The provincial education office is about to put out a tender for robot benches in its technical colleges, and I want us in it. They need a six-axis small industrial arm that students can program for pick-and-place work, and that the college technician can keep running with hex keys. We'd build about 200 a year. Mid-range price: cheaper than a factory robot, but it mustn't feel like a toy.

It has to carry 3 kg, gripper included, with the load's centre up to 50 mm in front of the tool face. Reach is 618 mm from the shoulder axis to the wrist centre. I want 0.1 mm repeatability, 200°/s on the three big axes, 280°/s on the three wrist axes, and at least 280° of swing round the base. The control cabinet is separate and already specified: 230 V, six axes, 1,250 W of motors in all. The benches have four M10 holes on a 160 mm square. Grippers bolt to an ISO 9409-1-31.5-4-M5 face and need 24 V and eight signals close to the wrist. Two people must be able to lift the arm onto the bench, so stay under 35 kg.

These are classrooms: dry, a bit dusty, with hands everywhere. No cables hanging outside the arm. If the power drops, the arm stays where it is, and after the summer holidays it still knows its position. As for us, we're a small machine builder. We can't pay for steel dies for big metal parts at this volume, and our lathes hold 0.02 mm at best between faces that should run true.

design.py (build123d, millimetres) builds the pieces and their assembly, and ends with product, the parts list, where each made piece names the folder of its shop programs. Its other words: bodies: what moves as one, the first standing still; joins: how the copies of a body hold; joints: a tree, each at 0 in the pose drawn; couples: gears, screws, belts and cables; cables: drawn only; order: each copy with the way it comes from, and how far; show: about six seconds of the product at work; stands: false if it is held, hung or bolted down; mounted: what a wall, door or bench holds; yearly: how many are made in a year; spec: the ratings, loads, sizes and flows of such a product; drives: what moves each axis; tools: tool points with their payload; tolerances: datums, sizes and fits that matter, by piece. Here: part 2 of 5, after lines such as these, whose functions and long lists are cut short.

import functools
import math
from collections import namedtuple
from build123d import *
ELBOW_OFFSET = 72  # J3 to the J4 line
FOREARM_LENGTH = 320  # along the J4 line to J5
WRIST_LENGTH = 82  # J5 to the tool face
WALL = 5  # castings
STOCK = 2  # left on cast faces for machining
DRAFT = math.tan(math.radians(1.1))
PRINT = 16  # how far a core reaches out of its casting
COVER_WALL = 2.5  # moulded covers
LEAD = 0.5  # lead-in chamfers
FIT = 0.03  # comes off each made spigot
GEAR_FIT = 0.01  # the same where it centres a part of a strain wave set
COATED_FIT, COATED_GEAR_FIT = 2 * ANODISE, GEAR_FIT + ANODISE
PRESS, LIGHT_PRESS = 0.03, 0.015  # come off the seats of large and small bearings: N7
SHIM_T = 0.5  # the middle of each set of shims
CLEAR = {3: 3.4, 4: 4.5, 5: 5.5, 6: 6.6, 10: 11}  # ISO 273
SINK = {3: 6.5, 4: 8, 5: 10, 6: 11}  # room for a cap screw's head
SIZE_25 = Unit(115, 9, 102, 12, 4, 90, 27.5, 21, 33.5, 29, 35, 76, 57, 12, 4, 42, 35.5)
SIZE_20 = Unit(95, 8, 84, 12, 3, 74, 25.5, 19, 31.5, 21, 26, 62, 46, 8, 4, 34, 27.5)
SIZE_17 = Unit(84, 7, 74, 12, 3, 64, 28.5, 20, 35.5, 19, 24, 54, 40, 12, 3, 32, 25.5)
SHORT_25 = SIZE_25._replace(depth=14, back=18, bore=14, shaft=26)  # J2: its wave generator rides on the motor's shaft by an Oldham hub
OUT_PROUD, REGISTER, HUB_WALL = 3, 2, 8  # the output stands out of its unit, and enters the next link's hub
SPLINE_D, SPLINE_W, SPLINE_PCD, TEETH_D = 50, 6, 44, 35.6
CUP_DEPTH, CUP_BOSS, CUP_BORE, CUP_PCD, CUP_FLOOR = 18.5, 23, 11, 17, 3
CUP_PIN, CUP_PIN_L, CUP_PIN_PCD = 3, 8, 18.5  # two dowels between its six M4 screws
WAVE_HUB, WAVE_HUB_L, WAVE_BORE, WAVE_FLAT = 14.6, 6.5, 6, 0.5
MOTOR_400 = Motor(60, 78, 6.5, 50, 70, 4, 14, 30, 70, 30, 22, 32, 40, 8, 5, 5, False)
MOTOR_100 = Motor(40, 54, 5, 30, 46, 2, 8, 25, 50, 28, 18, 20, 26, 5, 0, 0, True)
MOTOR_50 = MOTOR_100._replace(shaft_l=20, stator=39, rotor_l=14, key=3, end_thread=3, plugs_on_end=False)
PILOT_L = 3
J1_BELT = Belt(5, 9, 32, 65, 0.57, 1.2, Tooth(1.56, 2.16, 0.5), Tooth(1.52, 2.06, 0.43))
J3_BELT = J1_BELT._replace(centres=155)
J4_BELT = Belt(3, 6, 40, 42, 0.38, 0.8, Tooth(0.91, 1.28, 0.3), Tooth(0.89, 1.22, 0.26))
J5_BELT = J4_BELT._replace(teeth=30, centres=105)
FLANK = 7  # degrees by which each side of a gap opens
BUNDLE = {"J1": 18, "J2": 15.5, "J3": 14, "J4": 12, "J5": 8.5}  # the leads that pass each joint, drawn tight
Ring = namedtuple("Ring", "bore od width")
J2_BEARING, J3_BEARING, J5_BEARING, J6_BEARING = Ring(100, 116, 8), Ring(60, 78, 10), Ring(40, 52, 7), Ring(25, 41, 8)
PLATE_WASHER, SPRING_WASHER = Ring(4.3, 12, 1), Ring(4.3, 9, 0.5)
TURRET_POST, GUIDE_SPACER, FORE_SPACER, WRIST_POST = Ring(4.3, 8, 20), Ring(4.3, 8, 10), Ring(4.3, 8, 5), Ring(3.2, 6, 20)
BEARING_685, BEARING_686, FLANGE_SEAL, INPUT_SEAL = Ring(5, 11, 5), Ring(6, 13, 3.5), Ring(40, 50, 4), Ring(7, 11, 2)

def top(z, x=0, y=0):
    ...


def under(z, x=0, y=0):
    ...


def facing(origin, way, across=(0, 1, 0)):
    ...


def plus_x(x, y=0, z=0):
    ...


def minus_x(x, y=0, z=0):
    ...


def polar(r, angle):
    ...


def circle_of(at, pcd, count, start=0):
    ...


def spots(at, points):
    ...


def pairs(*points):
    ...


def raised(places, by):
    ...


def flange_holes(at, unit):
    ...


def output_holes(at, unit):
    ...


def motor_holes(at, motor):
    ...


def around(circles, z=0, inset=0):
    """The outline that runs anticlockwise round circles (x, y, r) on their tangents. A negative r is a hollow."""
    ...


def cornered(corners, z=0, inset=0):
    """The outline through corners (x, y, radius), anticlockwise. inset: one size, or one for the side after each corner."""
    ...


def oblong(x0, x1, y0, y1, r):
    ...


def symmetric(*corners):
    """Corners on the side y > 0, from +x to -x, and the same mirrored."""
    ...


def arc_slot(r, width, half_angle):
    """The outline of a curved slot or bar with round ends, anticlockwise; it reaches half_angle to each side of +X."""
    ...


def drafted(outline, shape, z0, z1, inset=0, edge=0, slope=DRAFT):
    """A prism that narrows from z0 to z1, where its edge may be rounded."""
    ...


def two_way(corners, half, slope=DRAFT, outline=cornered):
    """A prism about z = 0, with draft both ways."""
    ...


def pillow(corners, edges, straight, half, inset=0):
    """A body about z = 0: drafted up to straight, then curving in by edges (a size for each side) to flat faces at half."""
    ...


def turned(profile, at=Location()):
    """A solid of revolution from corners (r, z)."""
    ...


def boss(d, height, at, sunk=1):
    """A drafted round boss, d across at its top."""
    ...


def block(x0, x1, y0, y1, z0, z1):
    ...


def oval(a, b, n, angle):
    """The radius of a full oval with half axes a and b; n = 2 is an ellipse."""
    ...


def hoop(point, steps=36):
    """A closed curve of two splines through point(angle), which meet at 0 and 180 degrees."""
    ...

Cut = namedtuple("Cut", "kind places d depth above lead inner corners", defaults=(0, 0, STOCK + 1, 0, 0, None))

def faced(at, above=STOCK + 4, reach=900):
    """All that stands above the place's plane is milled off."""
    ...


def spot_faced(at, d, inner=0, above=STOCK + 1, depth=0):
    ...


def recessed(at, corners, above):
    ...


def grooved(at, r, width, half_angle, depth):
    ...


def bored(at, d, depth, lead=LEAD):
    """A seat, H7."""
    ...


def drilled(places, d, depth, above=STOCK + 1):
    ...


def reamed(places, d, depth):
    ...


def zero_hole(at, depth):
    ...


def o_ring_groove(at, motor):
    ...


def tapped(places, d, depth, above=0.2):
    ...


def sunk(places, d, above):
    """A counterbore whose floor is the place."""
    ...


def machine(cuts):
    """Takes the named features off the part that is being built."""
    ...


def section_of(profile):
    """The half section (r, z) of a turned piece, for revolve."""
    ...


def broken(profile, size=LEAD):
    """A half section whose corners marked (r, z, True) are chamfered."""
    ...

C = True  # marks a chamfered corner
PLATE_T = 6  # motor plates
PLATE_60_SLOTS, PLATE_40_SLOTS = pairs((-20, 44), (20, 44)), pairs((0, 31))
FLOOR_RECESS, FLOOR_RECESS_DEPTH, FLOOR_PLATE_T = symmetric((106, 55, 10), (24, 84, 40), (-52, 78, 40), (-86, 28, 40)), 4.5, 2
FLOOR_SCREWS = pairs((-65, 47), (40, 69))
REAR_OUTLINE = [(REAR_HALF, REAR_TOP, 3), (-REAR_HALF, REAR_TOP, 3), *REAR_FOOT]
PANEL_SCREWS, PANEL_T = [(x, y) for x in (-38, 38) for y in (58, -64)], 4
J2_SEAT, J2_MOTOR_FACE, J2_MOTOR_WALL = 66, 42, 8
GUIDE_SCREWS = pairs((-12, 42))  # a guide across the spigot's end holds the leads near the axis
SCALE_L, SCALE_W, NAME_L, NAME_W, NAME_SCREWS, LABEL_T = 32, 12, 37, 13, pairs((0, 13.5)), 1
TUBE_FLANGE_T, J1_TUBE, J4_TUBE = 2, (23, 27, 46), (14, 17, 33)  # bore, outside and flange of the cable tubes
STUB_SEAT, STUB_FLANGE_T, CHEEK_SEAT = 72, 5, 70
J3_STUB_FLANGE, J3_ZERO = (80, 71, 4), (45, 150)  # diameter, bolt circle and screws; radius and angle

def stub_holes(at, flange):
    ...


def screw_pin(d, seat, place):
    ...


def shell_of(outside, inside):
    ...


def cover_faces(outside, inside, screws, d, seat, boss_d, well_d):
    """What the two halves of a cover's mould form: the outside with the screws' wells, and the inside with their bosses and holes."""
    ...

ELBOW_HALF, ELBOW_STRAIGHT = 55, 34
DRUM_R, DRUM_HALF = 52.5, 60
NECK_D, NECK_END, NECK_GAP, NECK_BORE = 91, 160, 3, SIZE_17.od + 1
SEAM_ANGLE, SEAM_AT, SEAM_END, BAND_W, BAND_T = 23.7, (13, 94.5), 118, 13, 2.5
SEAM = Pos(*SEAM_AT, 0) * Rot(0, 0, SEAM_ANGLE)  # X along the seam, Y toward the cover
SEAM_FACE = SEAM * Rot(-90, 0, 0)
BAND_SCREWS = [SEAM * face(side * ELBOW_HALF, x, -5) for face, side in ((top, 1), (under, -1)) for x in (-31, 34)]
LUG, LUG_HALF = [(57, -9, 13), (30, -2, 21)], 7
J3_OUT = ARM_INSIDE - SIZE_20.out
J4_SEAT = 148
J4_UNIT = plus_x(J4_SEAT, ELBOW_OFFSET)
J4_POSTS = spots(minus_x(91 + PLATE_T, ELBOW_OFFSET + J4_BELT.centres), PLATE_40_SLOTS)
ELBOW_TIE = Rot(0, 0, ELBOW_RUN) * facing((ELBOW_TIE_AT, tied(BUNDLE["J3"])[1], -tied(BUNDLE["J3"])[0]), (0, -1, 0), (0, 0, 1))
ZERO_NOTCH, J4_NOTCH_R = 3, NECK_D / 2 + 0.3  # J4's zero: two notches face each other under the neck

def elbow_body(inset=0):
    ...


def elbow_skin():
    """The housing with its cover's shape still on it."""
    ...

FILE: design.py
@functools.cache
def elbow_room():
    mouth, hub, out = J3_BEARING.od / 2 - 5, J3_OUT - HUB_WALL - STOCK, DRUM_HALF + PRINT
    cast_bore, rim = SIZE_17.body / 2 - STOCK, SIZE_17.od / 2 - STOCK
    with BuildPart() as room:
        add(elbow_body(WALL))
        add(turned([(0, hub), (36, hub), (41, hub + 3), (44, 41), (54, 43), (56, 60), (0, 60)]), mode=Mode.SUBTRACT, clean=False)
        add(turned([(0, -60), (47, -60), (46, -46), (0, -46)]), mode=Mode.SUBTRACT, clean=False)
        add([boss(11, 32, place * Pos(0, 0, STOCK - 32)) for place in J4_POSTS], mode=Mode.SUBTRACT, clean=False)
        add([boss(10, 7, place * under(-2), 0) for place in BAND_SCREWS], mode=Mode.SUBTRACT, clean=False)
        add(turned([(0, -out - STOCK), (mouth - 0.6, -out - STOCK), (mouth, -44), (41, -44), (46, -39), (47.3, 0), (46.5, hub - 7), (40, hub - 1), (16, hub - 1), (15, J3_OUT + STOCK), (29, J3_OUT + STOCK), (36, 51), (46, 51.5), (45.5, out), (0, out)]), clean=False)
        add(turned([(0, 100), (cast_bore + 9, 100), (cast_bore + 10, 129), (cast_bore + 7, 132), (cast_bore, 134), (cast_bore, J4_SEAT + STOCK), (rim, J4_SEAT + STOCK + 1), (rim, NECK_END + STOCK + PRINT), (0, NECK_END + STOCK + PRINT + 2)], plus_x(0, ELBOW_OFFSET)), clean=False)
        add(boss(12, 27, ELBOW_TIE * top(-27), 0), mode=Mode.SUBTRACT, clean=False)
    return room.part


J3_HUB = under(J3_OUT - HUB_WALL)
J3_MOUTH = under(-DRUM_HALF)
ELBOW_CUTS = {
    "mouth": faced(J3_MOUTH),
    "bearing seat": bored(J3_MOUTH, J3_BEARING.od - PRESS, J3_BEARING.width + 1),
    "bearing shoulder": spot_faced(J3_MOUTH, J3_BEARING.od - 5, depth=17),
    "hub face": spot_faced(J3_HUB, 56, above=STOCK + 2),
    "zero hole": zero_hole(under(-DRUM_HALF, *polar(J3_ZERO[0], J3_ZERO[1] + 90)), 6),
    "tie thread": tapped([ELBOW_TIE], 4, 10),
    "lug hole": drilled([under(-LUG_HALF, 61, -9)], 4, 2 * LUG_HALF + 1),
    "near cover threads": tapped(BAND_SCREWS[2:], 3, 10),
    "flange recess": spot_faced(top(49), SIZE_20.od + 2, above=12),
    "body recess": spot_faced(top(J3_OUT + REGISTER), SIZE_20.body + 2, above=5),
    "output register": bored(top(J3_OUT + REGISTER), SIZE_20.out_d, REGISTER),
    "output screw holes": drilled(output_holes(top(J3_OUT), SIZE_20), CLEAR[4], HUB_WALL + 1),
    "far cover threads": tapped(BAND_SCREWS[:2], 3, 10),
    "neck face": faced(plus_x(NECK_END, ELBOW_OFFSET)),
    "reducer recess": spot_faced(J4_UNIT, NECK_BORE, above=NECK_END - J4_SEAT + 1),
    "reducer seat": bored(J4_UNIT, SIZE_17.body, SIZE_17.depth + 2),
    "reducer threads": tapped(flange_holes(J4_UNIT, SIZE_17), 3, 10),
    "zero notch": sunk([plus_x(NECK_END - 6, ELBOW_OFFSET - J4_NOTCH_R)], ZERO_NOTCH, 7),
    "motor posts": sunk(J4_POSTS, 14, STOCK + 1),
    "motor plate threads": tapped(J4_POSTS, 4, 9),
    "seam": faced(SEAM_FACE, STOCK + 1),
}


def make_elbow_housing():
    with BuildPart() as housing:
        add(elbow_skin())
        add(block(-200, SEAM_END, STOCK, 200, -100, 100).moved(SEAM), mode=Mode.SUBTRACT, clean=False)
        add(elbow_room(), mode=Mode.SUBTRACT, clean=False)
        machine(ELBOW_CUTS)
    return housing.part


BAND_ENDS, BAND_LEDGE = (-100, 104), 3
BAND_HOLES = {"screw holes": drilled([SEAM_FACE.inverse() * place for place in raised(BAND_SCREWS, BAND_T)], CLEAR[3], BAND_T, 0.2)}


def elbow_cover_faces():
    """Built on the seam. A band on each side laps the housing and takes the screws."""
    on_seam, (x0, x1), edge = SEAM_FACE.inverse(), BAND_ENDS, ELBOW_HALF + BAND_T
    flanks = lambda half, z: drafted(cornered, oblong(-200, 200, -half, half, 3), z, 130, slope=0.95 * DRAFT)
    with BuildPart() as outer:
        add(elbow_body().moved(on_seam))
        add(flanks(ELBOW_HALF - 0.1, 0), mode=Mode.INTERSECT, clean=False)
        for side in (1, -1):
            add(drafted(cornered, oblong(x0, x1, *sorted((side * edge, side * (ELBOW_HALF - 12))), 2), 0, BAND_LEDGE, slope=0.25), clean=False)
            add(drafted(cornered, oblong(x0, x1, *sorted((side * edge, side * (ELBOW_HALF + 0.05))), 1), 0, BAND_LEDGE - BAND_W, slope=0.6 * DRAFT), clean=False)
    with BuildPart() as inner:
        add(elbow_body(COVER_WALL).moved(on_seam))
        add(flanks(ELBOW_HALF - COVER_WALL - 0.1, -1), mode=Mode.INTERSECT, clean=False)
    return outer.part, inner.part


def make_elbow_cover():
    outside, inside = elbow_cover_faces()
    with BuildPart() as cover:
        add(outside)
        add(inside, mode=Mode.SUBTRACT, clean=False)
        machine(BAND_HOLES)
    return cover.part


# ================================================================ forearm, about the wrist centre
FORE_BACK = NECK_END + NECK_GAP - FOREARM_LENGTH
FORE_HALF, FORK_GAP, FORK_THROAT, FORE_OUTSIDE = 43, 36, -77, 71
FORE_OUTLINE = [(8, 0, 39.5), (-40, -11, 58), (-75, -10, 58), (FORE_BACK + 5, 38, 8), (FORE_BACK + 5, -38, 8), (-75, 10, 58), (-40, 11, 58)]
FORE_COVER_OUTLINE = [(8, 0, 38), (-40, -11, 56.5), (-75, -10, 56.5), (FORE_BACK + 15, 29.5, 15), (FORE_BACK + 15, -29.5, 15), (-75, 10, 56.5), (-40, 11, 56.5)]
FORE_COVER_SCREWS, FORE_COVER_SEAT, FORE_COVER_WELL = [(38.5, 0), *pairs((-17, 34.5)), (-147.5, 0)], 3, 7
FORE_COVER_GATE = (-75, 45.2)  # the mould's gate on the cover's rim; the forearm has a dimple under it
FORE_FACETS = [(0, 0), (1.5, 14), (13, FORE_OUTSIDE - FORE_HALF)]  # inset and height; the cover keeps its height up to the nose, over the J5 pulley
J4_OUT = J4_SEAT + SIZE_17.out - FOREARM_LENGTH
J5_MOTOR = top(FORE_HALF, -J5_BELT.centres)
J5_PILOT, J5_FLANGE, J5_PCD = 50, 64, 57
FORE_TIE = under(-FORE_HALF, -66, 8) * Rot(0, 0, -90)  # holds J6's leads before their coil round J5
# J4's stop lies inside the seal: a steel finger on the reducer's flange runs in a groove of the forearm, and meets a pad at each end of it
J4_STOP_AT, FINGER_HALF = 162, 6.5  # degrees
STOP_GROOVE_R, STOP_GROOVE_W, STOP_GROOVE_DEPTH = 36, 9, 6.5
STOP_GROOVE, STOP_GROOVE_HALF = minus_x(FORE_BACK) * Rot(0, 0, 180), J4_STOP_AT + FINGER_HALF
J5_ZERO = (36, 11)
SOCKET_SEAT = facing((-104, 68, 0), (0, 1, 0), (1, 0, 0))
UNDERSIDE, UNDERSIDE_PANEL = facing((-118, -44.5, 0), (0, -1, 0), (1, 0, 0)), oblong(-35.5, 35.5, -21, 21, 8)
SOCKET_BOSS = [(-148, 40, 4), (-62, 40, 4), (-88, 70, 8), (-146, 70, 8)]
SOCKET_ROOM = [(-140, 36, 6), (-82.5, 36, 3), (-82.5, 53, 6), (-88, 59, 6), (-140, 59, 6)]  # follows the boss's slanted front, for an even wall
FORE_DOME = facing((-132, 0, 0), (0, 1, 0), (1, 0, 0))
FORE_DOME_ROOM = [(0, 50), (7, 50), (7, 66), (4, 71), (0, 71)]  # the dome behind the socket is hollow
THROAT, THROAT_HOLE, THROAT_SCREWS = plus_x(FORK_THROAT), 48, [(32, 0), (-32, 0)]
THROAT_HALF, THROAT_R = 41, 18  # above and below the flat of the throat, its lips are rounded to a U


@functools.cache
def forearm_skin():
    with BuildPart() as skin:
        add(two_way(FORE_OUTLINE, FORE_HALF + STOCK, 1.5 * DRAFT, around))
        add(pillow(SOCKET_BOSS, [1, 7, 7, 4], 13, 24), clean=False)
        add(turned([(0, 66), (11, 66), (10, 74), (7, 76), (0, 76.5)], FORE_DOME), clean=False)
    return skin.part


def fork_gap():
    slot = lambda half, r: Solid.extrude(Face(cornered(oblong(FORK_THROAT + STOCK, 90, -FORK_GAP, FORK_GAP, r))), (0, 0, 2 * half)).moved(facing((0, half, 0), (0, -1, 0), (1, 0, 0)))
    return slot(65, THROAT_R) + slot(THROAT_HALF, 5)


@functools.cache
def forearm_room():
    back, front, x, out = J4_OUT + HUB_WALL + STOCK, FORK_THROAT - WALL, J5_MOTOR.position.X, FORE_HALF + STOCK + PRINT
    with BuildPart() as room:
        add(two_way(oblong(back, front, -40, 41.5, 6), FORK_GAP, 1.5 * DRAFT))
        add(drafted(cornered, oblong(back + 1, front - 1, -37, 37, 8), 1 - FORK_GAP, -out))
        add(drafted(cornered, oblong(x - 22.5, x + 22, -22, 26, 5), FORK_GAP - 1, out, -0.3))
        add(pillow(SOCKET_ROOM, [3] * 5, 10, 17), clean=False)
        add(turned(FORE_DOME_ROOM, FORE_DOME), clean=False)
        add(fork_gap(), clean=False)
        add(turned([(0, front - 1), (THROAT_HOLE / 2, front - 1), (THROAT_HOLE / 2, FORK_THROAT + 3), (0, FORK_THROAT + 3)], plus_x(0)), clean=False)
        add(turned([(0, -out), (J5_PILOT / 2 - STOCK - 1.3, -out), (J5_PILOT / 2 - STOCK, 0), (J5_PILOT / 2 - STOCK - 1.3, out), (0, out)]), clean=False)
    return room.part


def j5_holes(at):
    return circle_of(at, J5_PCD, 6, 30)


J4_HUB = plus_x(J4_OUT + HUB_WALL)
J5_PADS = spots(J5_MOTOR, PLATE_40_SLOTS)
FOREARM_CUTS = {
    "belt side": faced(top(FORE_HALF)),
    "gear seat": bored(top(FORE_HALF), J5_PILOT, FORE_HALF - FORK_GAP + 1),
    "gear threads": tapped(j5_holes(top(FORE_HALF)), 3, 8.5),
    "motor plate threads": tapped(J5_PADS, 4, 9),
    "far cover threads": tapped(spots(top(FORE_HALF), FORE_COVER_SCREWS), 3, 8.5),
    "far gate dimple": drilled([top(FORE_HALF) * Pos(*FORE_COVER_GATE)], 2.5, 0.6, 0.2),
    "cable side": faced(under(-FORE_HALF)),
    "stub seat": bored(under(-FORE_HALF), J5_PILOT, FORE_HALF - FORK_GAP + 1),
    "stub threads": tapped(j5_holes(under(-FORE_HALF)), 3, 8.5),
    "near cover threads": tapped(spots(under(-FORE_HALF), FORE_COVER_SCREWS), 3, 8.5),
    "tie thread": tapped([FORE_TIE], 4, FORE_HALF - FORK_GAP + 1.5),
    "zero hole": zero_hole(under(-FORE_HALF, *J5_ZERO), FORE_HALF - FORK_GAP + 1),
    "near gate dimple": drilled([under(-FORE_HALF) * Pos(*FORE_COVER_GATE)], 2.5, 0.6, 0.2),
    "back face": faced(minus_x(FORE_BACK)),
    "reducer recess": spot_faced(minus_x(J4_OUT - REGISTER), SIZE_17.body + 1, above=4),
    "stop groove": grooved(STOP_GROOVE, STOP_GROOVE_R, STOP_GROOVE_W, STOP_GROOVE_HALF, STOP_GROOVE_DEPTH),
    "zero notch": sunk([minus_x(FORE_BACK + 7, -J4_NOTCH_R)], ZERO_NOTCH, 8),
    "output register": bored(minus_x(J4_OUT - REGISTER), SIZE_17.out_d, REGISTER),
    "tube recess": spot_faced(minus_x(J4_OUT + TUBE_FLANGE_T + 0.1), J4_TUBE[2] + 0.3, above=TUBE_FLANGE_T + 1),
    "cable hole": drilled([minus_x(J4_OUT)], 20, HUB_WALL + STOCK + 1),
    "output screw holes": drilled(output_holes(minus_x(J4_OUT), SIZE_17), CLEAR[3], HUB_WALL + STOCK + 1),
    "throat face": recessed(THROAT, oblong(1 - THROAT_HALF, THROAT_HALF - 1, -27, 27, 10.5), STOCK + 1),
    "hub face": spot_faced(J4_HUB, THROAT_HOLE - 1),
    "throat plate threads": tapped(spots(THROAT, THROAT_SCREWS), 3, 6.5),
    "underside panel": recessed(UNDERSIDE, UNDERSIDE_PANEL, 4.5),
    "socket seat": spot_faced(SOCKET_SEAT, 28),
    "socket thread": tapped([SOCKET_SEAT], 20, 13),
}


def make_forearm():
    with BuildPart() as forearm:
        add(forearm_skin())
        add(forearm_room(), mode=Mode.SUBTRACT, clean=False)
        machine(FOREARM_CUTS)
    return forearm.part


def forearm_cover_faces():
    """The rear screw lies in an open notch."""
    faceted = lambda rows: Solid.make_loft([around(FORE_COVER_OUTLINE, z, inset) for inset, z in rows], ruled=True)
    (_, _), (step, knee), (edge, high), t = *FORE_FACETS, COVER_WALL
    *wells, (x, _) = FORE_COVER_SCREWS
    notch = lambda half, z: drafted(cornered, oblong(x - 20, x + half, -half, half, half - 0.5), z, 40, slope=-2 * DRAFT)
    outside = faceted(FORE_FACETS) - notch(FORE_COVER_WELL / 2, FORE_COVER_SEAT)
    inside = faceted([(t, -1), (step + t, knee - 1), (edge + 1.2, high - t)]) - notch(FORE_COVER_WELL / 2 + 2, 0) + screw_pin(3, FORE_COVER_SEAT, top(0, x))
    return cover_faces(outside, inside, wells, 3, FORE_COVER_SEAT, FORE_COVER_WELL + 4, FORE_COVER_WELL)


def make_forearm_cover():
    return shell_of(*forearm_cover_faces())


# The stop block is built on the reducer's flange, under four of its screws, with its finger on +X
STOP_FOOT, STOP_FOOT_T, STOP_SCREW_ANGLES = (36.25, 7.5, 48), 4, (-45, -15, 15, 45)  # radius, width and half angle
FINGER_TOP = NECK_END + NECK_GAP + STOP_GROOVE_DEPTH - 0.5 - J4_SEAT - SIZE_17.flange
STOP_BLOCK_CUTS = {"screw holes": drilled([top(STOP_FOOT_T, *polar(SIZE_17.pcd / 2, angle)) for angle in STOP_SCREW_ANGLES], CLEAR[3], STOP_FOOT_T + 0.2, 0.2)}
STOP_PAD_W, STOP_PAD_H = 7, STOP_GROOVE_DEPTH - 0.3  # the groove's round end backs each pad, and leaves it room to bulge


def make_j4_stop_block():
    foot = Face(arc_slot(*STOP_FOOT))
    with BuildPart() as stop:
        extrude(foot, STOP_FOOT_T, dir=(0, 0, 1))
        with BuildSketch():
            add(foot)
            Polygon((0, 0), polar(SIZE_17.od, -FINGER_HALF), polar(SIZE_17.od, FINGER_HALF), align=None, mode=Mode.INTERSECT)
        extrude(amount=FINGER_TOP)
        machine(STOP_BLOCK_CUTS)
    return stop.part


def make_j4_stop_pad():
    with BuildPart() as pad:
        with BuildSketch():
            Circle(STOP_GROOVE_W / 2)
            Rectangle(STOP_PAD_W, STOP_GROOVE_W, align=(Align.CENTER, Align.MIN), mode=Mode.INTERSECT)
        extrude(amount=STOP_PAD_H, taper=1.1)
    return pad.part


# ================================================================ wrist, about the wrist centre
WRIST_HALF, WRIST_BACK, WRIST_FRONT, TAIL = 34, -33, 59, -69
WRIST_ROWS = [(WRIST_BACK - STOCK - 1, 32, 32.5, 3.4), (-12, 33, 34, 3.4), (12, 34.5, 35, 3), (33, 38, 35.5, 2.4), (48, 39, 36, 2.1), (WRIST_FRONT + STOCK + 1, 34.6, 34.9, 2)]  # x, half height, half width, fullness
TAIL_ROWS = [(WRIST_BACK, 32, 32.5, 3.4), (-48, 31, 31.5, 3.6), (-60, 29, 30, 3.8), (-66, 26.5, 27.5, 3.8), (TAIL, 21, 22, 3.6)]
TAIL_INSIDE = [(WRIST_BACK + 1, 29.6, 30.1, 3.4), (-48, 28.5, 29, 3.6), (-59.5, 26.6, 27.6, 3.8), (-64.5, 24.6, 25.6, 3.8), (TAIL + COVER_WALL, 20.5, 21.5, 3.6)]
WRIST_SEAT = WRIST_HALF - J5_BEARING.width  # bearings and flexspline
WRIST_FLAT_D = 124  # both sides are milled flat out to the front face, so that they clear the fork's cast cheeks at every tilt
WRIST_ROOM, J6_MOTOR_SEAT = oblong(-23, 23, -21, 21, 5), oblong(-22.7, 22.7, -20.7, 20.7, 6.5)  # wide enough for their round corners to pass the motor's flange
RING_D, RING_PCD, RING_SPLIT, RING_FRONT, SLEEVE_D = 70, 61, 65.5, 75.5, 54
J6_BEARING_AT = 60
J6_UNIT = minus_x(J6_BEARING_AT - 3 - CUP_DEPTH)
J6_MOTOR_FACE, J6_MOTOR_WALL = 23, 6
J6_MOTOR = plus_x(J6_MOTOR_FACE) * Rot(0, 0, 180)
TAIL_SCREWS = [(27, 0), (-27, 0)]
WRIST_TIE = under(1 - WRIST_SEAT, 11.5)  # a post inside the stub holds J6's leads after their coil


def wrist_hoop(x, a, b, n):
    return hoop(lambda angle: Vector(x, *polar(oval(a, b, n, angle) * (1 - 0.02 * abs(math.sin(math.radians(angle))) * (1 - abs(math.sin(math.radians(angle))))), angle)), 18)


def along_wrist(corners, x0, x1):
    return Solid.extrude(Face(cornered(corners)), (0, 0, x1 - x0)).moved(plus_x(x0))


def ring_holes(at):
    return circle_of(at, RING_PCD, 6, 30)


def cup_holes(at):
    return circle_of(at, CUP_PCD, 6)


def cup_pins(at):
    return circle_of(at, CUP_PIN_PCD, 2, 90)


@functools.cache
def wrist_skin():
    with BuildPart() as skin:
        add(Solid.make_loft([wrist_hoop(*row) for row in WRIST_ROWS]))
        add(turned([(0, -WRIST_HALF - STOCK - 1), (30, -WRIST_HALF - STOCK - 1), (31.5, 0), (30, WRIST_HALF + STOCK + 1), (0, WRIST_HALF + STOCK + 1)]), clean=False)
        add(two_way(oblong(WRIST_BACK - STOCK - 0.8, WRIST_FRONT + STOCK + 0.8, -60, 60, 3), 45), mode=Mode.INTERSECT, clean=False)  # draft on both ends
    return skin.part


@functools.cache
def wrist_room():
    back, cast_bore = WRIST_BACK - STOCK - 2, SLEEVE_D / 2 - STOCK
    with BuildPart() as room:
        add(along_wrist(WRIST_ROOM, back, J6_MOTOR_FACE - STOCK))
        add(along_wrist(oblong(-28.5, 28.5, -18, 18, 9), -21, 17))
        add(along_wrist(oblong(-10, 10, -28, -15, 3), back, 5.5))  # the leads' channel
        add(turned([(0, 15), (13, 15), (13, J6_MOTOR_FACE + J6_MOTOR_WALL + STOCK), (cast_bore, J6_MOTOR_FACE + J6_MOTOR_WALL + STOCK), (cast_bore, WRIST_FRONT + STOCK + 2), (0, WRIST_FRONT + STOCK + 2)], plus_x(0)))
    return room.part


WRIST_CUTS = {
    "gear side": spot_faced(top(WRIST_HALF), WRIST_FLAT_D, above=4),
    "gear bearing seat": bored(top(WRIST_HALF), J5_BEARING.od - PRESS, J5_BEARING.width),
    "cup relief": spot_faced(top(WRIST_SEAT - 1), J5_BEARING.od - 4, CUP_BOSS, 2),
    "shaft bearing seat": bored(top(WRIST_SEAT), BEARING_685.od - LIGHT_PRESS, BEARING_685.width / 2, 0.3),
    "shaft relief": spot_faced(top(WRIST_SEAT), 9, above=0.2, depth=BEARING_685.width / 2 + 1),
    "flexspline threads": tapped(cup_holes(top(WRIST_SEAT)), 4, 7.5),
    "flexspline pin holes": Cut("ream", cup_pins(top(WRIST_SEAT)), CUP_PIN, CUP_PIN_L - CUP_FLOOR + 0.2, 0.2, 0.2),  # reamed through the flexspline, once it is centred and screwed down
    "cable side": spot_faced(under(-WRIST_HALF), WRIST_FLAT_D, above=4),
    "stub bearing seat": bored(under(-WRIST_HALF), J5_BEARING.od - PRESS, J5_BEARING.width),
    "cable opening": spot_faced(under(-WRIST_SEAT + 1), J5_BEARING.od - 4, above=2),
    "tie post thread": tapped([WRIST_TIE], 3, 6.5),
    "zero hole": zero_hole(under(-WRIST_HALF, *J5_ZERO), 5),
    "front face": faced(plus_x(WRIST_FRONT)),
    "gear housing seat": bored(plus_x(WRIST_FRONT), SLEEVE_D, WRIST_FRONT - J6_MOTOR_FACE - J6_MOTOR_WALL),
    "motor pilot": bored(plus_x(J6_MOTOR_FACE + J6_MOTOR_WALL), MOTOR_50.pilot, J6_MOTOR_WALL + STOCK + 0.5, 0),
    "ring threads": tapped(ring_holes(plus_x(WRIST_FRONT)), 3, 8.5),
    "motor threads": tapped(motor_holes(J6_MOTOR * top(J6_MOTOR_WALL), MOTOR_50), 4, J6_MOTOR_WALL + STOCK + 1.5),
    "back face": faced(minus_x(WRIST_BACK)),
    "motor face": recessed(minus_x(J6_MOTOR_FACE), J6_MOTOR_SEAT, STOCK + 0.5),
    "O-ring groove": o_ring_groove(minus_x(J6_MOTOR_FACE), MOTOR_50),
    "tail threads": tapped(spots(minus_x(WRIST_BACK), TAIL_SCREWS), 3, 7),
}


def make_wrist_body():
    with BuildPart() as wrist:
        add(wrist_skin())
        add(wrist_room(), mode=Mode.SUBTRACT, clean=False)
        machine(WRIST_CUTS)
    return wrist.part


TAIL_FACE, TAIL_SEAT = minus_x(WRIST_BACK), 4
TAIL_SEATS = spots(TAIL_FACE * top(TAIL_SEAT), TAIL_SCREWS)


def wrist_cap_faces():
    """Built on the wrist's back face. Its two screws lie in open notches."""
    dome = lambda rows, ruled=False: Solid.make_loft([wrist_hoop(*row) for row in rows], ruled).moved(TAIL_FACE.inverse())
    x, half = TAIL_SCREWS[0][0], SINK[3] / 2
    notches = lambda half, z: [drafted(cornered, oblong(x - half, x + 15, -half, half, half - 0.5), z, 45, slope=-2 * DRAFT).moved(Rot(0, 0, turn)) for turn in (0, 180)]
    with BuildPart() as outer:
        add(dome(TAIL_ROWS))
        add(notches(half, TAIL_SEAT), mode=Mode.SUBTRACT, clean=False)
    with BuildPart() as inner:
        add(dome(TAIL_INSIDE, True))
        add(notches(half + 1.6, 0), mode=Mode.SUBTRACT, clean=False)
        add([screw_pin(3, TAIL_SEAT, place) for place in spots(top(0), TAIL_SCREWS)], clean=False)
    return outer.part, inner.part


def make_wrist_cap():
    return shell_of(*wrist_cap_faces())

def gear_pulley_section(belt, unit, cup, web, width):
    """A pulley that is screwed to a reducer's input end, which lies at z = 0 in its cup."""
    tip, bore, pilot = pitch_radius(belt) - belt.land, unit.bore / 2, unit.in_d / 2
    back = [(pilot + 1, width - cup), (pilot + 1, web)] if width - cup > web else []
    return broken([(bore, 0), (pilot, 0), (pilot, -cup, C), (tip, -cup), (tip, width - cup), *back, (bore, web, C)], 0.3)


def pitch_radius(belt):
    return belt.pitch * belt.teeth / math.tau


def first_gap(belt):
    return 90 + 180 / belt.teeth


def gap_flank(belt):
    """One side of a gap on +X: the centre of its bottom, both ends of its straight flank, the centre of the tooth's corner, and where that meets the rim."""
    tip, gap, normal, along = pitch_radius(belt) - belt.land, belt.gap, Vector(polar(1, FLANK + 90)), Vector(polar(1, FLANK))
    bottom = Vector(tip - gap.deep + gap.r, 0)
    aside = bottom.dot(normal) + gap.r + gap.corner
    corner = normal * aside + along * math.sqrt((tip - gap.corner) ** 2 - aside**2)
    return bottom, bottom + normal * gap.r, corner - normal * gap.corner, corner, corner.normalized() * tip


def grooves(belt):
    """The gaps between a pulley's teeth."""
    bottom, low, high, _, rim = gap_flank(belt)
    with BuildSketch() as gap:
        with BuildLine():
            RadiusArc(bottom - (belt.gap.r, 0), low, belt.gap.r)
            Line(low, high)
            RadiusArc(high, rim, -belt.gap.corner)
            Polyline(rim, rim + (1, 0), (rim.X + 1, 0))
            mirror(about=Plane.XZ)
        make_face()
    with BuildSketch() as gaps:
        with PolarLocations(0, belt.teeth, first_gap(belt)):
            add(gap.sketch)
    return gaps.sketch


GEAR_PULLEYS = {"J1": (J1_BELT, SIZE_25, 2, 8, 10), "J3": (J3_BELT, SIZE_20, 5, 4, 10), "J4": (J4_BELT, SIZE_17, 2, 5, 7)}  # belt, reducer, cup, web, width


def input_holes(at, unit):
    return circle_of(at, unit.in_pcd, 6)


def gear_pulley_cuts(unit, web):
    return {"screw holes": drilled(input_holes(top(web), unit), CLEAR[3], web + 0.5, 0.2)}


def gear_pulley(belt, unit, cup, web, width):
    gaps = Pos(0, 0, -cup) * grooves(belt)
    with BuildPart() as pulley:
        revolve(section_of(gear_pulley_section(belt, unit, cup, web, width)))
        extrude(gaps, width, mode=Mode.SUBTRACT)
        machine(gear_pulley_cuts(unit, web))
    return pulley.part


def make_j1_gear_pulley():
    return gear_pulley(*GEAR_PULLEYS["J1"])


def make_j3_gear_pulley():
    return gear_pulley(*GEAR_PULLEYS["J3"])


def make_j4_gear_pulley():
    return gear_pulley(*GEAR_PULLEYS["J4"])


def revolved(section, cuts={}):
    with BuildPart() as piece:
        revolve(section_of(section))
        machine(cuts)
    return piece.part


def tube_section(bore, outside, flange, length):
    return broken([(bore / 2, -length, C), (outside / 2, -length, C), (outside / 2, 0), (flange / 2, 0), (flange / 2, TUBE_FLANGE_T), (bore / 2, TUBE_FLANGE_T, C)], 0.5)


J1_TUBE_SECTION, J4_TUBE_SECTION = tube_section(*J1_TUBE, 67), tube_section(*J4_TUBE, 66)


def make_j1_cable_tube():
    return revolved(J1_TUBE_SECTION)


def make_j4_cable_tube():
    return revolved(J4_TUBE_SECTION)


STUB_BORE, STUB_JOURNAL, STUB_LENGTH = J3_BEARING.bore - 2 * WALL, J3_BEARING.bore - COATED_FIT, STUB_SEAT - DRUM_HALF + J3_BEARING.width + 1
J3_STUB_SECTION = broken([(STUB_BORE / 2, -STUB_LENGTH, C), (STUB_JOURNAL / 2, -STUB_LENGTH, C), (STUB_JOURNAL / 2, 0), (J3_STUB_FLANGE[0] / 2, 0), (J3_STUB_FLANGE[0] / 2, STUB_FLANGE_T, C), (STUB_BORE / 2, STUB_FLANGE_T, C)], 1)
J3_STUB_CUTS = {"screw holes": drilled(stub_holes(top(STUB_FLANGE_T), J3_STUB_FLANGE), CLEAR[4], STUB_FLANGE_T + 0.2, 0.2)}


def make_j3_stub():
    return revolved(J3_STUB_SECTION, J3_STUB_CUTS)


def j5_nose(bore, shim, fit):
    """The end that passes the fork and enters the wrist's bearing; z = 0 is the flange's underside."""
    nose, pilot, shoulder, tip = (J5_BEARING.bore - fit) / 2, (J5_PILOT - COATED_FIT) / 2, WRIST_HALF - FORE_HALF - shim, WRIST_SEAT - FORE_HALF + 0.5
    return [(bore, tip), (nose, tip, C), (nose, shoulder), (nose + 1.8, shoulder), (nose + 1.8, shoulder + 1.5), (pilot, shoulder + 1.5, C), (pilot, 0), (J5_FLANGE / 2, 0)]


J5_STUB_FLANGE_T, J5_GEAR_FLANGE_T, J5_STUB_BORE, CUP_ROOM = 4, 10, 34, 36.6
J5_UNIT = top(WRIST_SEAT + CUP_DEPTH)
SPLINE_SEAT = WRIST_SEAT + CUP_DEPTH - FORE_HALF
J5_STUB_SECTION = broken([*j5_nose(J5_STUB_BORE / 2, SHIM_T, COATED_FIT), (J5_FLANGE / 2, J5_STUB_FLANGE_T, C), (J5_STUB_BORE / 2, J5_STUB_FLANGE_T, C)])
J5_STUB_CUTS = {"screw holes": drilled(j5_holes(top(J5_STUB_FLANGE_T)), CLEAR[3], J5_STUB_FLANGE_T + 0.2, 0.2)}
J5_HOUSING_SECTION = broken([*j5_nose(CUP_ROOM / 2, 0, COATED_GEAR_FIT), (J5_FLANGE / 2, J5_GEAR_FLANGE_T, C), (SPLINE_D / 2, J5_GEAR_FLANGE_T, C), (SPLINE_D / 2, SPLINE_SEAT), (CUP_ROOM / 2, SPLINE_SEAT, C)])
J5_HOUSING_CUTS = {
    "screw holes": drilled(j5_holes(top(J5_GEAR_FLANGE_T)), CLEAR[3], J5_GEAR_FLANGE_T + 0.2, 0.2),
    "spline threads": tapped(circle_of(top(SPLINE_SEAT), SPLINE_PCD, 6), 3, 6.5),
}


def make_j5_stub():
    return revolved(J5_STUB_SECTION, J5_STUB_CUTS)


def make_j5_gear_housing():
    return revolved(J5_HOUSING_SECTION, J5_HOUSING_CUTS)


INPUT_COVER_T, INPUT_COVER_RELIEF, INPUT_SEAT = 6.5, 0.7, BEARING_686.od - LIGHT_PRESS
J5_COVER = J5_UNIT * top(SPLINE_W)
INPUT_BEARING_TOP = INPUT_COVER_RELIEF + BEARING_686.width
INPUT_COVER_SECTION = broken([(INPUT_SEAL.od / 2, INPUT_BEARING_TOP), (INPUT_SEAT / 2, INPUT_BEARING_TOP), (INPUT_SEAT / 2, INPUT_COVER_RELIEF, C), (18.5, INPUT_COVER_RELIEF), (18.5, 0), ((SPLINE_D - GEAR_FIT) / 2, 0, C),
                              ((SPLINE_D - GEAR_FIT) / 2, INPUT_COVER_T, C), (INPUT_SEAL.od / 2, INPUT_COVER_T, C)], 0.3)
INPUT_COVER_CUTS = {"screw holes": drilled(circle_of(top(INPUT_COVER_T), SPLINE_PCD, 6), CLEAR[3], INPUT_COVER_T + 0.2, 0.2)}


def make_j5_input_cover():
    return revolved(INPUT_COVER_SECTION, INPUT_COVER_CUTS)


J5_TEETH_AT, J5_TEETH_W = J5_COVER.position.Z + INPUT_COVER_T + 0.5, J5_BELT.width + 1
JOURNAL_AT, SHAFT_COLLAR = WRIST_SEAT - BEARING_685.width / 2, J5_COVER.position.Z + INPUT_BEARING_TOP
JOURNAL_D, JOURNAL_END, SHAFT_D = BEARING_685.bore - FIT, JOURNAL_AT + BEARING_685.width + 0.5, WAVE_BORE - 0.02  # the journal floats in its bearing
CENTRE_HOLE = 1.8  # deep, 60 degrees
PULLEY_SHAFT_SECTION = broken([(0, JOURNAL_AT + CENTRE_HOLE), (CENTRE_HOLE * math.tan(math.radians(30)), JOURNAL_AT), (JOURNAL_D / 2, JOURNAL_AT, C), (JOURNAL_D / 2, JOURNAL_END), (SHAFT_D / 2, JOURNAL_END), (SHAFT_D / 2, SHAFT_COLLAR), (INPUT_SEAL.bore / 2, SHAFT_COLLAR), (INPUT_SEAL.bore / 2, J5_TEETH_AT),
                               (pitch_radius(J5_BELT) - J5_BELT.land, J5_TEETH_AT), (pitch_radius(J5_BELT) - J5_BELT.land, J5_TEETH_AT + J5_TEETH_W), (0, J5_TEETH_AT + J5_TEETH_W)], 0.3)
WAVE_FLATS = [Rot(0, 0, turn) * facing((0, WAVE_FLAT - WAVE_BORE / 2, -WAVE_HUB_L / 2), (0, -1, 0), (1, 0, 0)) for turn in (0, 90)]  # the set screws' tips lie sunk in them
PULLEY_SHAFT_CUTS = {f"flat {k + 1}": sunk([J5_UNIT * place], 4, 1) for k, place in enumerate(WAVE_FLATS)}


def make_j5_pulley_shaft():
    gaps = Pos(0, 0, J5_TEETH_AT) * grooves(J5_BELT)
    with BuildPart() as shaft:
        revolve(section_of(PULLEY_SHAFT_SECTION))
        extrude(gaps, J5_TEETH_W, mode=Mode.SUBTRACT)
        machine(PULLEY_SHAFT_CUTS)
    return shaft.part


# The J6 pieces are built along Z, with z = 0 at the wrist centre.
J6_SPLINE_SEAT, J6_BEARING_TOP, RING_SPIGOT, RING_SCREW_SEAT = J6_UNIT.position.X, J6_BEARING_AT + J6_BEARING.width, 48, 72
J6_HOUSING_SECTION = broken([(SPLINE_D / 2, J6_SPLINE_SEAT - SPLINE_W, C), ((SLEEVE_D - GEAR_FIT) / 2, J6_SPLINE_SEAT - SPLINE_W, C), ((SLEEVE_D - GEAR_FIT) / 2, WRIST_FRONT), (RING_D / 2, WRIST_FRONT), (RING_D / 2, RING_SPLIT, C), (RING_SPIGOT / 2 - FIT / 2, RING_SPLIT),
                             (RING_SPIGOT / 2 - FIT / 2, J6_BEARING_TOP - 0.5, C), (J6_BEARING.od / 2, J6_BEARING_TOP - 0.5, C), (J6_BEARING.od / 2, J6_BEARING_AT), (CUP_ROOM / 2, J6_BEARING_AT), (CUP_ROOM / 2, J6_SPLINE_SEAT, C), (SPLINE_D / 2, J6_SPLINE_SEAT)])
J6_HOUSING_CUTS = {
    "screw holes": drilled(ring_holes(top(RING_SPLIT)), CLEAR[3], RING_SPLIT - WRIST_FRONT + 0.2, 0.2),
    "spline threads": tapped(circle_of(under(J6_SPLINE_SEAT), SPLINE_PCD, 6), 3, 7),
}
SEAL_AT = RING_FRONT - FLANGE_SEAL.width
SEAL_RING_SECTION = broken([(18, J6_BEARING_TOP), (RING_SPIGOT / 2, J6_BEARING_TOP), (RING_SPIGOT / 2, RING_SPLIT + SHIM_T, C), (RING_D / 2, RING_SPLIT + SHIM_T, C), (RING_D / 2, RING_FRONT, C), (FLANGE_SEAL.od / 2, RING_FRONT, C), (FLANGE_SEAL.od / 2, SEAL_AT),
                            (22, SEAL_AT), (22, J6_BEARING_TOP + 2.5), (18, J6_BEARING_TOP + 2.5)])
RING_SEATS = ring_holes(top(RING_SCREW_SEAT))
SEAL_RING_CUTS = {"screw seats": sunk(RING_SEATS, 6, 5), "screw holes": drilled(RING_SEATS, CLEAR[3], RING_SCREW_SEAT - RING_SPLIT + 0.2), "zero hole": zero_hole(top(RING_FRONT, RING_PCD / 2), 4)}
# The clamp ring reaches into the bearing, which centres it, and its own pilot centres the flexspline.
CUP_FACE, CLAMP_RING_TOP, FLANGE_JOURNAL = J6_SPLINE_SEAT + CUP_DEPTH, J6_BEARING_AT + 3.5, J6_BEARING.bore - GEAR_FIT
CUP_PILOT, CUP_PILOT_END, CLAMP_RING_BORE = CUP_BORE - GEAR_FIT, CUP_FACE - 2.5, 6
CLAMP_RING_SECTION = broken([(CLAMP_RING_BORE / 2, CUP_PILOT_END), (CUP_PILOT / 2, CUP_PILOT_END, C), (CUP_PILOT / 2, CUP_FACE), (CUP_BOSS / 2, CUP_FACE), (CUP_BOSS / 2, CUP_FACE + 1), (15, CUP_FACE + 1), (15, J6_BEARING_AT),
                             (FLANGE_JOURNAL / 2, J6_BEARING_AT), (FLANGE_JOURNAL / 2, CLAMP_RING_TOP, C), (CLAMP_RING_BORE / 2, CLAMP_RING_TOP)], 0.3)
CLAMP_RING_CUTS = {"screw holes": drilled(cup_holes(top(CLAMP_RING_TOP)), CLEAR[4], CLAMP_RING_TOP - CUP_FACE + 0.2, 0.2)}
FLANGE_D, FLANGE_RECESS, FLANGE_RECESS_DEPTH, FLANGE_PCD = 40, 20, 6.5, 31.5  # ISO 9409-1-31.5-4-M5
FLANGE_BACK, FLANGE_HEAD = CLAMP_RING_TOP + SHIM_T, J6_BEARING_TOP + 3
TOOL_FLANGE_SECTION = broken([(0, FLANGE_BACK), (FLANGE_JOURNAL / 2, FLANGE_BACK, C), (FLANGE_JOURNAL / 2, J6_BEARING_TOP), (15, J6_BEARING_TOP), (15, FLANGE_HEAD),
                              (FLANGE_D / 2, FLANGE_HEAD, C), (FLANGE_D / 2, WRIST_LENGTH, C), (FLANGE_RECESS / 2, WRIST_LENGTH, C), (FLANGE_RECESS / 2, WRIST_LENGTH - FLANGE_RECESS_DEPTH), (0, WRIST_LENGTH - FLANGE_RECESS_DEPTH)])
TOOL_FLANGE_CUTS = {
    "tool threads": tapped(circle_of(top(WRIST_LENGTH), FLANGE_PCD, 4, 45), 5, 7),
    "tool pin hole": reamed([top(WRIST_LENGTH, FLANGE_PCD / 2)], 5, 6),
    "flexspline threads": tapped(cup_holes(under(FLANGE_BACK)), 4, 6.5),
}


def make_j6_gear_housing():
    return revolved(J6_HOUSING_SECTION, J6_HOUSING_CUTS)


def make_seal_ring():
    return revolved(SEAL_RING_SECTION, SEAL_RING_CUTS)


def make_j6_clamp_ring():
    return revolved(CLAMP_RING_SECTION, CLAMP_RING_CUTS)


def make_tool_flange():
    return revolved(TOOL_FLANGE_SECTION, TOOL_FLANGE_CUTS)


# ================================================================ plates, cut from sheet
# corners (or a diameter), thickness, laser-cut holes (x, y, d) and slots along x (x, y, width, travel)
Plate = namedtuple("Plate", "corners thickness holes slots", defaults=((), ()))
BELT_TRAVEL, PILOT_STOCK = 3, 0.6
PLATE_60 = Plate(oblong(-32, 32, -49.5, 49.5, 6), PLATE_T, [(0, 0, MOTOR_400.pilot - PILOT_STOCK)], [(x, y, CLEAR[4], BELT_TRAVEL) for x, y in PLATE_60_SLOTS])
PLATE_40 = Plate(symmetric((21.5, 23, 4), (8, 37, 5), (-8, 37, 5), (-21.5, 23, 4)), PLATE_T, [(0, 0, MOTOR_100.pilot - PILOT_STOCK)], [(x, y, CLEAR[4], BELT_TRAVEL) for x, y in PLATE_40_SLOTS])
FLOOR_PLATE = Plate([(x - math.copysign(1, x), y - math.copysign(1, y), r - 1) for x, y, r in FLOOR_RECESS], FLOOR_PLATE_T, [(x, y, CLEAR[4]) for x, y in FLOOR_SCREWS])
THROAT_PLATE = Plate(oblong(-38, 38, -26, 26, 8), 1.5, [(x, y, CLEAR[3]) for x, y in THROAT_SCREWS])


def holed_ring(outside, bore, thickness, places, hole):
    return Plate(outside, thickness, [*[(*tuple(place.position)[:2], hole) for place in places], (0, 0, bore)])


# Under the J5 stub; chosen from 0.2 to 0.8, in steps of 0.05, so that the wrist has no end play
J5_SHIM = holed_ring(J5_FLANGE, J5_PILOT + 0.4, SHIM_T, j5_holes(top(0)), CLEAR[3])
# Both rings that clamp the J6 bearing are screwed down solid on a shim, so that only a measured nip bends them
# The outer one is chosen 0.05 to 0.1 thinner than its gap; the inner one is lapped to 0.01 to 0.02 under its gap.
J6_OUTER_SHIM = holed_ring(RING_D - 2 * LEAD, RING_SPIGOT + 0.4, SHIM_T, ring_holes(top(0)), CLEAR[3])
J6_INNER_SHIM = holed_ring(J6_BEARING.bore - 2 * LEAD, CLAMP_RING_BORE, SHIM_T, cup_holes(top(0)), CLEAR[4])
CUP_WASHER = holed_ring(CUP_BOSS + 1, 10.5, 1, cup_holes(top(0)), 4.2)  # under the flexspline's screws; at J5 it also shuts the dowels in
NAME_PLATE = Plate(oblong(-NAME_W / 2, NAME_W / 2, -NAME_L / 2, NAME_L / 2, 3), LABEL_T, [(x, y, CLEAR[3]) for x, y in NAME_SCREWS])
SCALE_PLATE = Plate(oblong(-SCALE_L / 2, SCALE_L / 2, -SCALE_W / 2, SCALE_W / 2, 1), LABEL_T)
SCALE_TICKS, TICK_W, TICK_DEPTH = [(3 * k, 1 - SCALE_W / 2, 7 if k % 4 == 0 else 4) for k in range(-4, 5)], 0.2, 0.3  # x, y and length
Socket = namedtuple("Socket", "x y flange holes body front back pins")
SOCKET_FLANGE_T = 4  # behind the panel, so that the sockets come off it with their leads and pass the J1 belt
POWER_SOCKET, SIGNAL_SOCKET = Socket(24, -33, 44, 35, 36, 17, 8, (18, 12, 6, 1)), Socket(-22, -33, 32, 25, 22, 15, 6, (16, 10))
BOARD_SIZE, BOARD_AT, BOARD_T, BOARD_HOLES, STANDOFF = (92, 56), (0, 21), 1.6, pairs((-42, 24), (42, 24)), (4.2, 10)
PANEL = Plate([(x * 0.96, y * 0.97, r) for x, y, r in REAR_OUTLINE], PANEL_T, [*[(x, y, CLEAR[4]) for x, y in PANEL_SCREWS], *[(s.x, s.y, s.body + 0.6) for s in (POWER_SOCKET, SIGNAL_SOCKET)]])
SCREEN_BAND = Ring(POWER_SOCKET.body, POWER_SOCKET.body + 1, 3)  # binds the braids of the power leads to the socket's shell


def socket_holes(at, socket):
    return spots(at * Pos(socket.x, socket.y), pairs((-socket.holes / 2, socket.holes / 2), (socket.holes / 2, socket.holes / 2)))


def motor_plate_cuts(motor):
    return {"motor pilot": bored(top(PLATE_T), motor.pilot, PLATE_T + 0.5, 0), "motor threads": tapped(motor_holes(top(PLATE_T), motor), 4, PLATE_T + 1.5)}


STANDOFFS = spots(top(PANEL_T, *BOARD_AT), BOARD_HOLES)
PANEL_CUTS = {
    "socket screw holes": drilled([*socket_holes(top(PANEL_T), POWER_SOCKET), *socket_holes(top(PANEL_T), SIGNAL_SOCKET)], CLEAR[3], PANEL_T + 0.5),
    "standoff holes": drilled(STANDOFFS, STANDOFF[0], PANEL_T + 0.5),
}


def flat_piece(plate, cuts={}):
    with BuildPart() as piece:
        with BuildSketch():
            add(Face(cornered(plate.corners) if isinstance(plate.corners, list) else Wire.make_circle(plate.corners / 2)))
            for x, y, d in plate.holes:
                with Locations((x, y)):
                    Circle(d / 2, mode=Mode.SUBTRACT)
            for x, y, width, travel in plate.slots:
                with Locations((x, y)):
                    SlotCenterToCenter(travel, width, mode=Mode.SUBTRACT)
        extrude(amount=plate.thickness)
        machine(cuts)
    return piece.part


def make_large_motor_plate():
    return flat_piece(PLATE_60, motor_plate_cuts(MOTOR_400))


def make_small_motor_plate():
    return flat_piece(PLATE_40, motor_plate_cuts(MOTOR_100))


def make_floor_plate():
    return flat_piece(FLOOR_PLATE)


def make_throat_plate():
    return flat_piece(THROAT_PLATE)


def make_connector_panel():
    return flat_piece(PANEL, PANEL_CUTS)


def make_j5_shim():
    return flat_piece(J5_SHIM)


def make_j6_outer_shim():
    return flat_piece(J6_OUTER_SHIM)


def make_j6_inner_shim():
    return flat_piece(J6_INNER_SHIM)


def make_flexspline_washer():
    return flat_piece(CUP_WASHER)


def make_name_plate():
    return flat_piece(NAME_PLATE)


def make_scale_plate():
    blank = flat_piece(SCALE_PLATE)
    with BuildPart() as plate:
        add(blank)
        for x, y, length in SCALE_TICKS:
            with Locations((x, y + length / 2, LABEL_T)):
                Box(TICK_W, length, 2 * TICK_DEPTH, mode=Mode.SUBTRACT)
    return plate.part


# The cable guide is built on the spigot's end. The leads are tied to its deck, and leave between two horns, which limit their bend
GUIDE_PLAN, GUIDE_UNDER, GUIDE_TOP, GUIDE_FOOT = oblong(-22, 6, -50, 50, 6), 9, 11.5, 14
HORN_AT, HORN_R, HORN_T, HORN_TOP, HORN_SWEEP = -14, 18, 3, 28.5, (-85, 130)
GUIDE_TIE_AT, GUIDE_BRIDGE, GUIDE_SLOT = -17.5, 8, 4.4  # the tie passes two square slots, and under the bridge between them


def make_cable_guide():
    with BuildPart() as guide:
        with BuildSketch(Plane.XY.offset(GUIDE_UNDER)):
            add(Face(cornered(GUIDE_PLAN)))
        extrude(amount=GUIDE_TOP - GUIDE_UNDER)
        fillet(guide.faces().sort_by(Axis.Z)[-1].edges(), 1.5)
        with BuildSketch(Plane.XY.offset(GUIDE_UNDER)):
            with BuildLine(mode=Mode.PRIVATE) as horn:
                CenterArc((HORN_AT, HORN_R + BUNDLE["J2"] / 2 + 0.25), HORN_R - HORN_T / 2, *HORN_SWEEP)
            SlotArc(horn.wire(), HORN_T)
            mirror(about=Plane.XZ)
        extrude(amount=HORN_TOP - GUIDE_UNDER)
        fillet(guide.edges().group_by(Axis.Z)[-1], 1)
        with Locations(*GUIDE_SCREWS):
            Cylinder(GUIDE_FOOT / 2, GUIDE_UNDER, align=(Align.CENTER, Align.CENTER, Align.MIN))
        with Locations((0, 0, GUIDE_TOP)):
            with Locations(*GUIDE_SCREWS):
                CounterBoreHole(GUIDE_SPACER.od / 2 + 0.15, PLATE_WASHER.od / 2 + 0.3, GUIDE_TOP - GUIDE_SPACER.width)
            with Locations(*pairs((GUIDE_TIE_AT, (GUIDE_BRIDGE + GUIDE_SLOT) / 2))):
                Box(GUIDE_SLOT, GUIDE_SLOT, GUIDE_TOP, align=(Align.CENTER, Align.CENTER, Align.MAX), mode=Mode.SUBTRACT)
    return guide.part


CELL_AT, CELL_PEGS = (7, -14), [(-23.25, 6), (23.25, -6)]  # the AA holder and its fixing holes


def make_encoder_board():
    with BuildPart() as board:
        with BuildSketch():
            RectangleRounded(*BOARD_SIZE, 2)
            with Locations(*BOARD_HOLES):
                Circle(1.6, mode=Mode.SUBTRACT)
            with Locations(CELL_AT), Locations(*CELL_PEGS):
                Circle(1.32, mode=Mode.SUBTRACT)
        extrude(amount=BOARD_T)
    return board.part


def make_reducer_housing(u):
    face, inside = u.out - OUT_PROUD, u.shaft / 2 + 0.45
    section = [(inside, -u.depth), (u.body / 2, -u.depth, C), (u.body / 2, 0), (u.od / 2, 0), (u.od / 2, u.flange, C), (u.body / 2, u.flange), (u.body / 2, face, C), (u.out_d / 2 + 0.45, face), (u.out_d / 2 + 0.45, 2), (inside, 2)]
    return revolved(broken(section, 0.8), {"screw holes": drilled(flange_holes(top(u.flange), u), u.screw + 0.5, u.flange, 0.1)})


def make_reducer_output(u):
    with BuildPart() as disc:
        revolve(section_of(broken([(u.shaft / 2 + 0.45, 2.3), (u.out_d / 2, 2.3), (u.out_d / 2, u.out, C), (u.shaft / 2 + 0.45, u.out)])))
        with Locations(*output_holes(top(u.out), u)):
            Hole(u.out_screw / 2, 9)
    return disc.part


def input_thread(u):
    return u.back - u.depth - 1


def make_reducer_input(u):
    with BuildPart() as shaft:
        revolve(section_of(broken([(u.bore / 2, -u.back, C), (u.in_d / 2, -u.back, C), (u.in_d / 2, -u.depth - 0.4), (u.shaft / 2, -u.depth - 0.4), (u.shaft / 2, u.out - 0.5), (u.bore / 2, u.out - 0.5)], 0.3)))
        with Locations(*input_holes(under(-u.back), u)):
            Hole(1.5, input_thread(u))
    return shaft.part


def keyway(m, z0, z1):
    return block(-m.key / 2, m.key / 2, 0, m.shaft / 2 + 0.46 * m.key, z0, z1)


END_WEB = 3  # the end wall of J2's keyed hub, which a screw draws onto the shaft's tip
J2_SHAFT_TIP, J6_SHAFT_TIP = J2_MOTOR_FACE + MOTOR_400.shaft_l - J2_SEAT, J6_SPLINE_SEAT - J6_MOTOR_FACE - MOTOR_50.shaft_l


def make_coupled_input():
    # J2's wave generator has no bearings of its own; the slides of its Oldham hub are drawn as one with it
    u, m, tip = SHORT_25, MOTOR_400, J2_SHAFT_TIP
    with BuildPart() as hub:
        revolve(section_of(broken([(u.bore / 2, -u.back, C), (u.shaft / 2, -u.back, C), (u.shaft / 2, tip + END_WEB), (CLEAR[m.end_thread] / 2, tip + END_WEB), (CLEAR[m.end_thread] / 2, tip), (u.bore / 2, tip)])))
        add(keyway(m, -u.back, tip), mode=Mode.SUBTRACT)
    return hub.part


def make_circular_spline():
    section = broken([(TEETH_D / 2, 0), (SPLINE_D / 2, 0, C), (SPLINE_D / 2, SPLINE_W, C), (TEETH_D / 2, SPLINE_W)])  # the fine teeth are smooth here
    return revolved(section, {"screw holes": drilled(circle_of(top(SPLINE_W), SPLINE_PCD, 6), 3.5, SPLINE_W)})


def make_flexspline():
    r, t, low, hub = TEETH_D / 2 - 0.15, 0.43, -CUP_DEPTH, CUP_BOSS / 2
    section = [(CUP_BORE / 2, low), (hub, low), (hub, low + t / 2), (r - 4 * t, low + t / 2), (r - t / 2, low + 4 * t), (r - t / 2, -t), (r, 0), (r, SPLINE_W), (r - 1.5 * t, SPLINE_W), (r - 1.5 * t, low + 4.5 * t),
               (r - 4.5 * t, low + 1.5 * t), (hub, low + 1.5 * t), (hub, low + CUP_FLOOR), (CUP_BORE / 2, low + CUP_FLOOR)]
    floor = top(low + CUP_FLOOR)
    return revolved(section, {"screw holes": drilled(cup_holes(floor), CLEAR[4], CUP_FLOOR, 0.1), "pin holes": drilled(cup_pins(floor), CUP_PIN + 0.01, CUP_FLOOR, 0.1)})


WAVE_SCREW_L = 4
WAVE_SCREWS = raised(WAVE_FLATS, WAVE_SCREW_L)


def wave_plug():
    # From the hub outward and back; the slides of the Oldham hub are drawn as one with the plug
    r, face = TEETH_D / 2 - 0.9, SPLINE_W - 0.3
    return [(WAVE_HUB / 2, -WAVE_HUB_L), (WAVE_HUB / 2, 0), (r, 0), (r, face), (r - 1.3, face), (r - 1.3, 2), (r - 3.3, 2), (r - 3.3, face)]


def make_j5_wave_generator():
    """Its nose bears on the cover bearing's inner ring, which sets its depth in the spline."""
    plug, nose, end = wave_plug(), WAVE_BORE / 2 + 1, SPLINE_W + INPUT_COVER_RELIEF
    with BuildPart() as generator:
        revolve(section_of([(WAVE_BORE / 2, -WAVE_HUB_L), *plug, (nose, plug[-1][1]), (nose, end), (WAVE_BORE / 2, end)]))
        with Locations(*raised(WAVE_FLATS, 2)):
            Cylinder(1.5, 6, mode=Mode.SUBTRACT)
    return generator.part


def make_j6_wave_generator():
    """Keyed, and screwed onto the tip of the motor's shaft, which sets its depth in the spline."""
    plug, m = wave_plug(), MOTOR_50
    hole = CLEAR[m.end_thread] / 2
    with BuildPart() as generator:
        revolve(section_of(broken([(hole, -WAVE_HUB_L), *plug, (m.shaft / 2, plug[-1][1], C), (m.shaft / 2, J6_SHAFT_TIP), (hole, J6_SHAFT_TIP)])))
        add(keyway(m, J6_SHAFT_TIP, SPLINE_W), mode=Mode.SUBTRACT)
    return generator.part


def motor_section(m):
    with BuildSketch() as section:
        Rectangle(m.frame, m.frame)
        Circle(m.corner / 2, mode=Mode.INTERSECT)
        with PolarLocations(m.pcd / 2 + 4, 4, 45):
            SlotCenterToCenter(8, 8.4, mode=Mode.SUBTRACT)
    return section.sketch


def motor_length(m):
    return m.stator + m.brake + m.encoder


def motor_plug(m, kind):
    """The middle and the sizes of a keyed plug: "power" for the phases, earth and brake, or "encoder"."""
    side, width, length = (1, m.plug + 6, 14) if kind == "power" else (-1, m.plug + 4, 10)
    aside = side * (m.plug + 7) / 2
    if m.plugs_on_end:
        return Vector(m.frame / 2 - 16, -aside, -motor_length(m) - m.plug / 2), (length, width, m.plug)
    return Vector(aside, (m.frame + m.plug) / 2, m.encoder / 2 - motor_length(m)), (width, m.plug, length)


def make_motor_stator(m):
    body = Pos(0, 0, -m.flange) * motor_section(m)
    with BuildPart() as stator:
        with BuildSketch():
            Rectangle(m.frame, m.frame)
            Circle(m.corner / 2, mode=Mode.INTERSECT)
            with PolarLocations(m.pcd / 2, m.screws, 45):
                Circle(CLEAR[4] / 2, mode=Mode.SUBTRACT)
        extrude(amount=-m.flange)
        extrude(body, m.stator - m.flange, dir=(0, 0, -1))
        add(turned(broken([(0, 0), (m.pilot / 2, 0), (m.pilot / 2, PILOT_L, C), (0, PILOT_L)])))
        with Locations((0, 0, -m.stator / 2)):
            Cylinder(m.rotor_d / 2 + 0.4, m.rotor_l + 2, mode=Mode.SUBTRACT)
        Hole(m.shaft / 2 + 0.05)
    return stator.part


def make_motor_brake(m):
    body = Pos(0, 0, -m.stator) * motor_section(m)
    with BuildPart() as brake:
        extrude(body, m.brake, dir=(0, 0, -1))
        Hole(m.shaft / 2 + 0.05, m.stator + m.brake)
    return brake.part
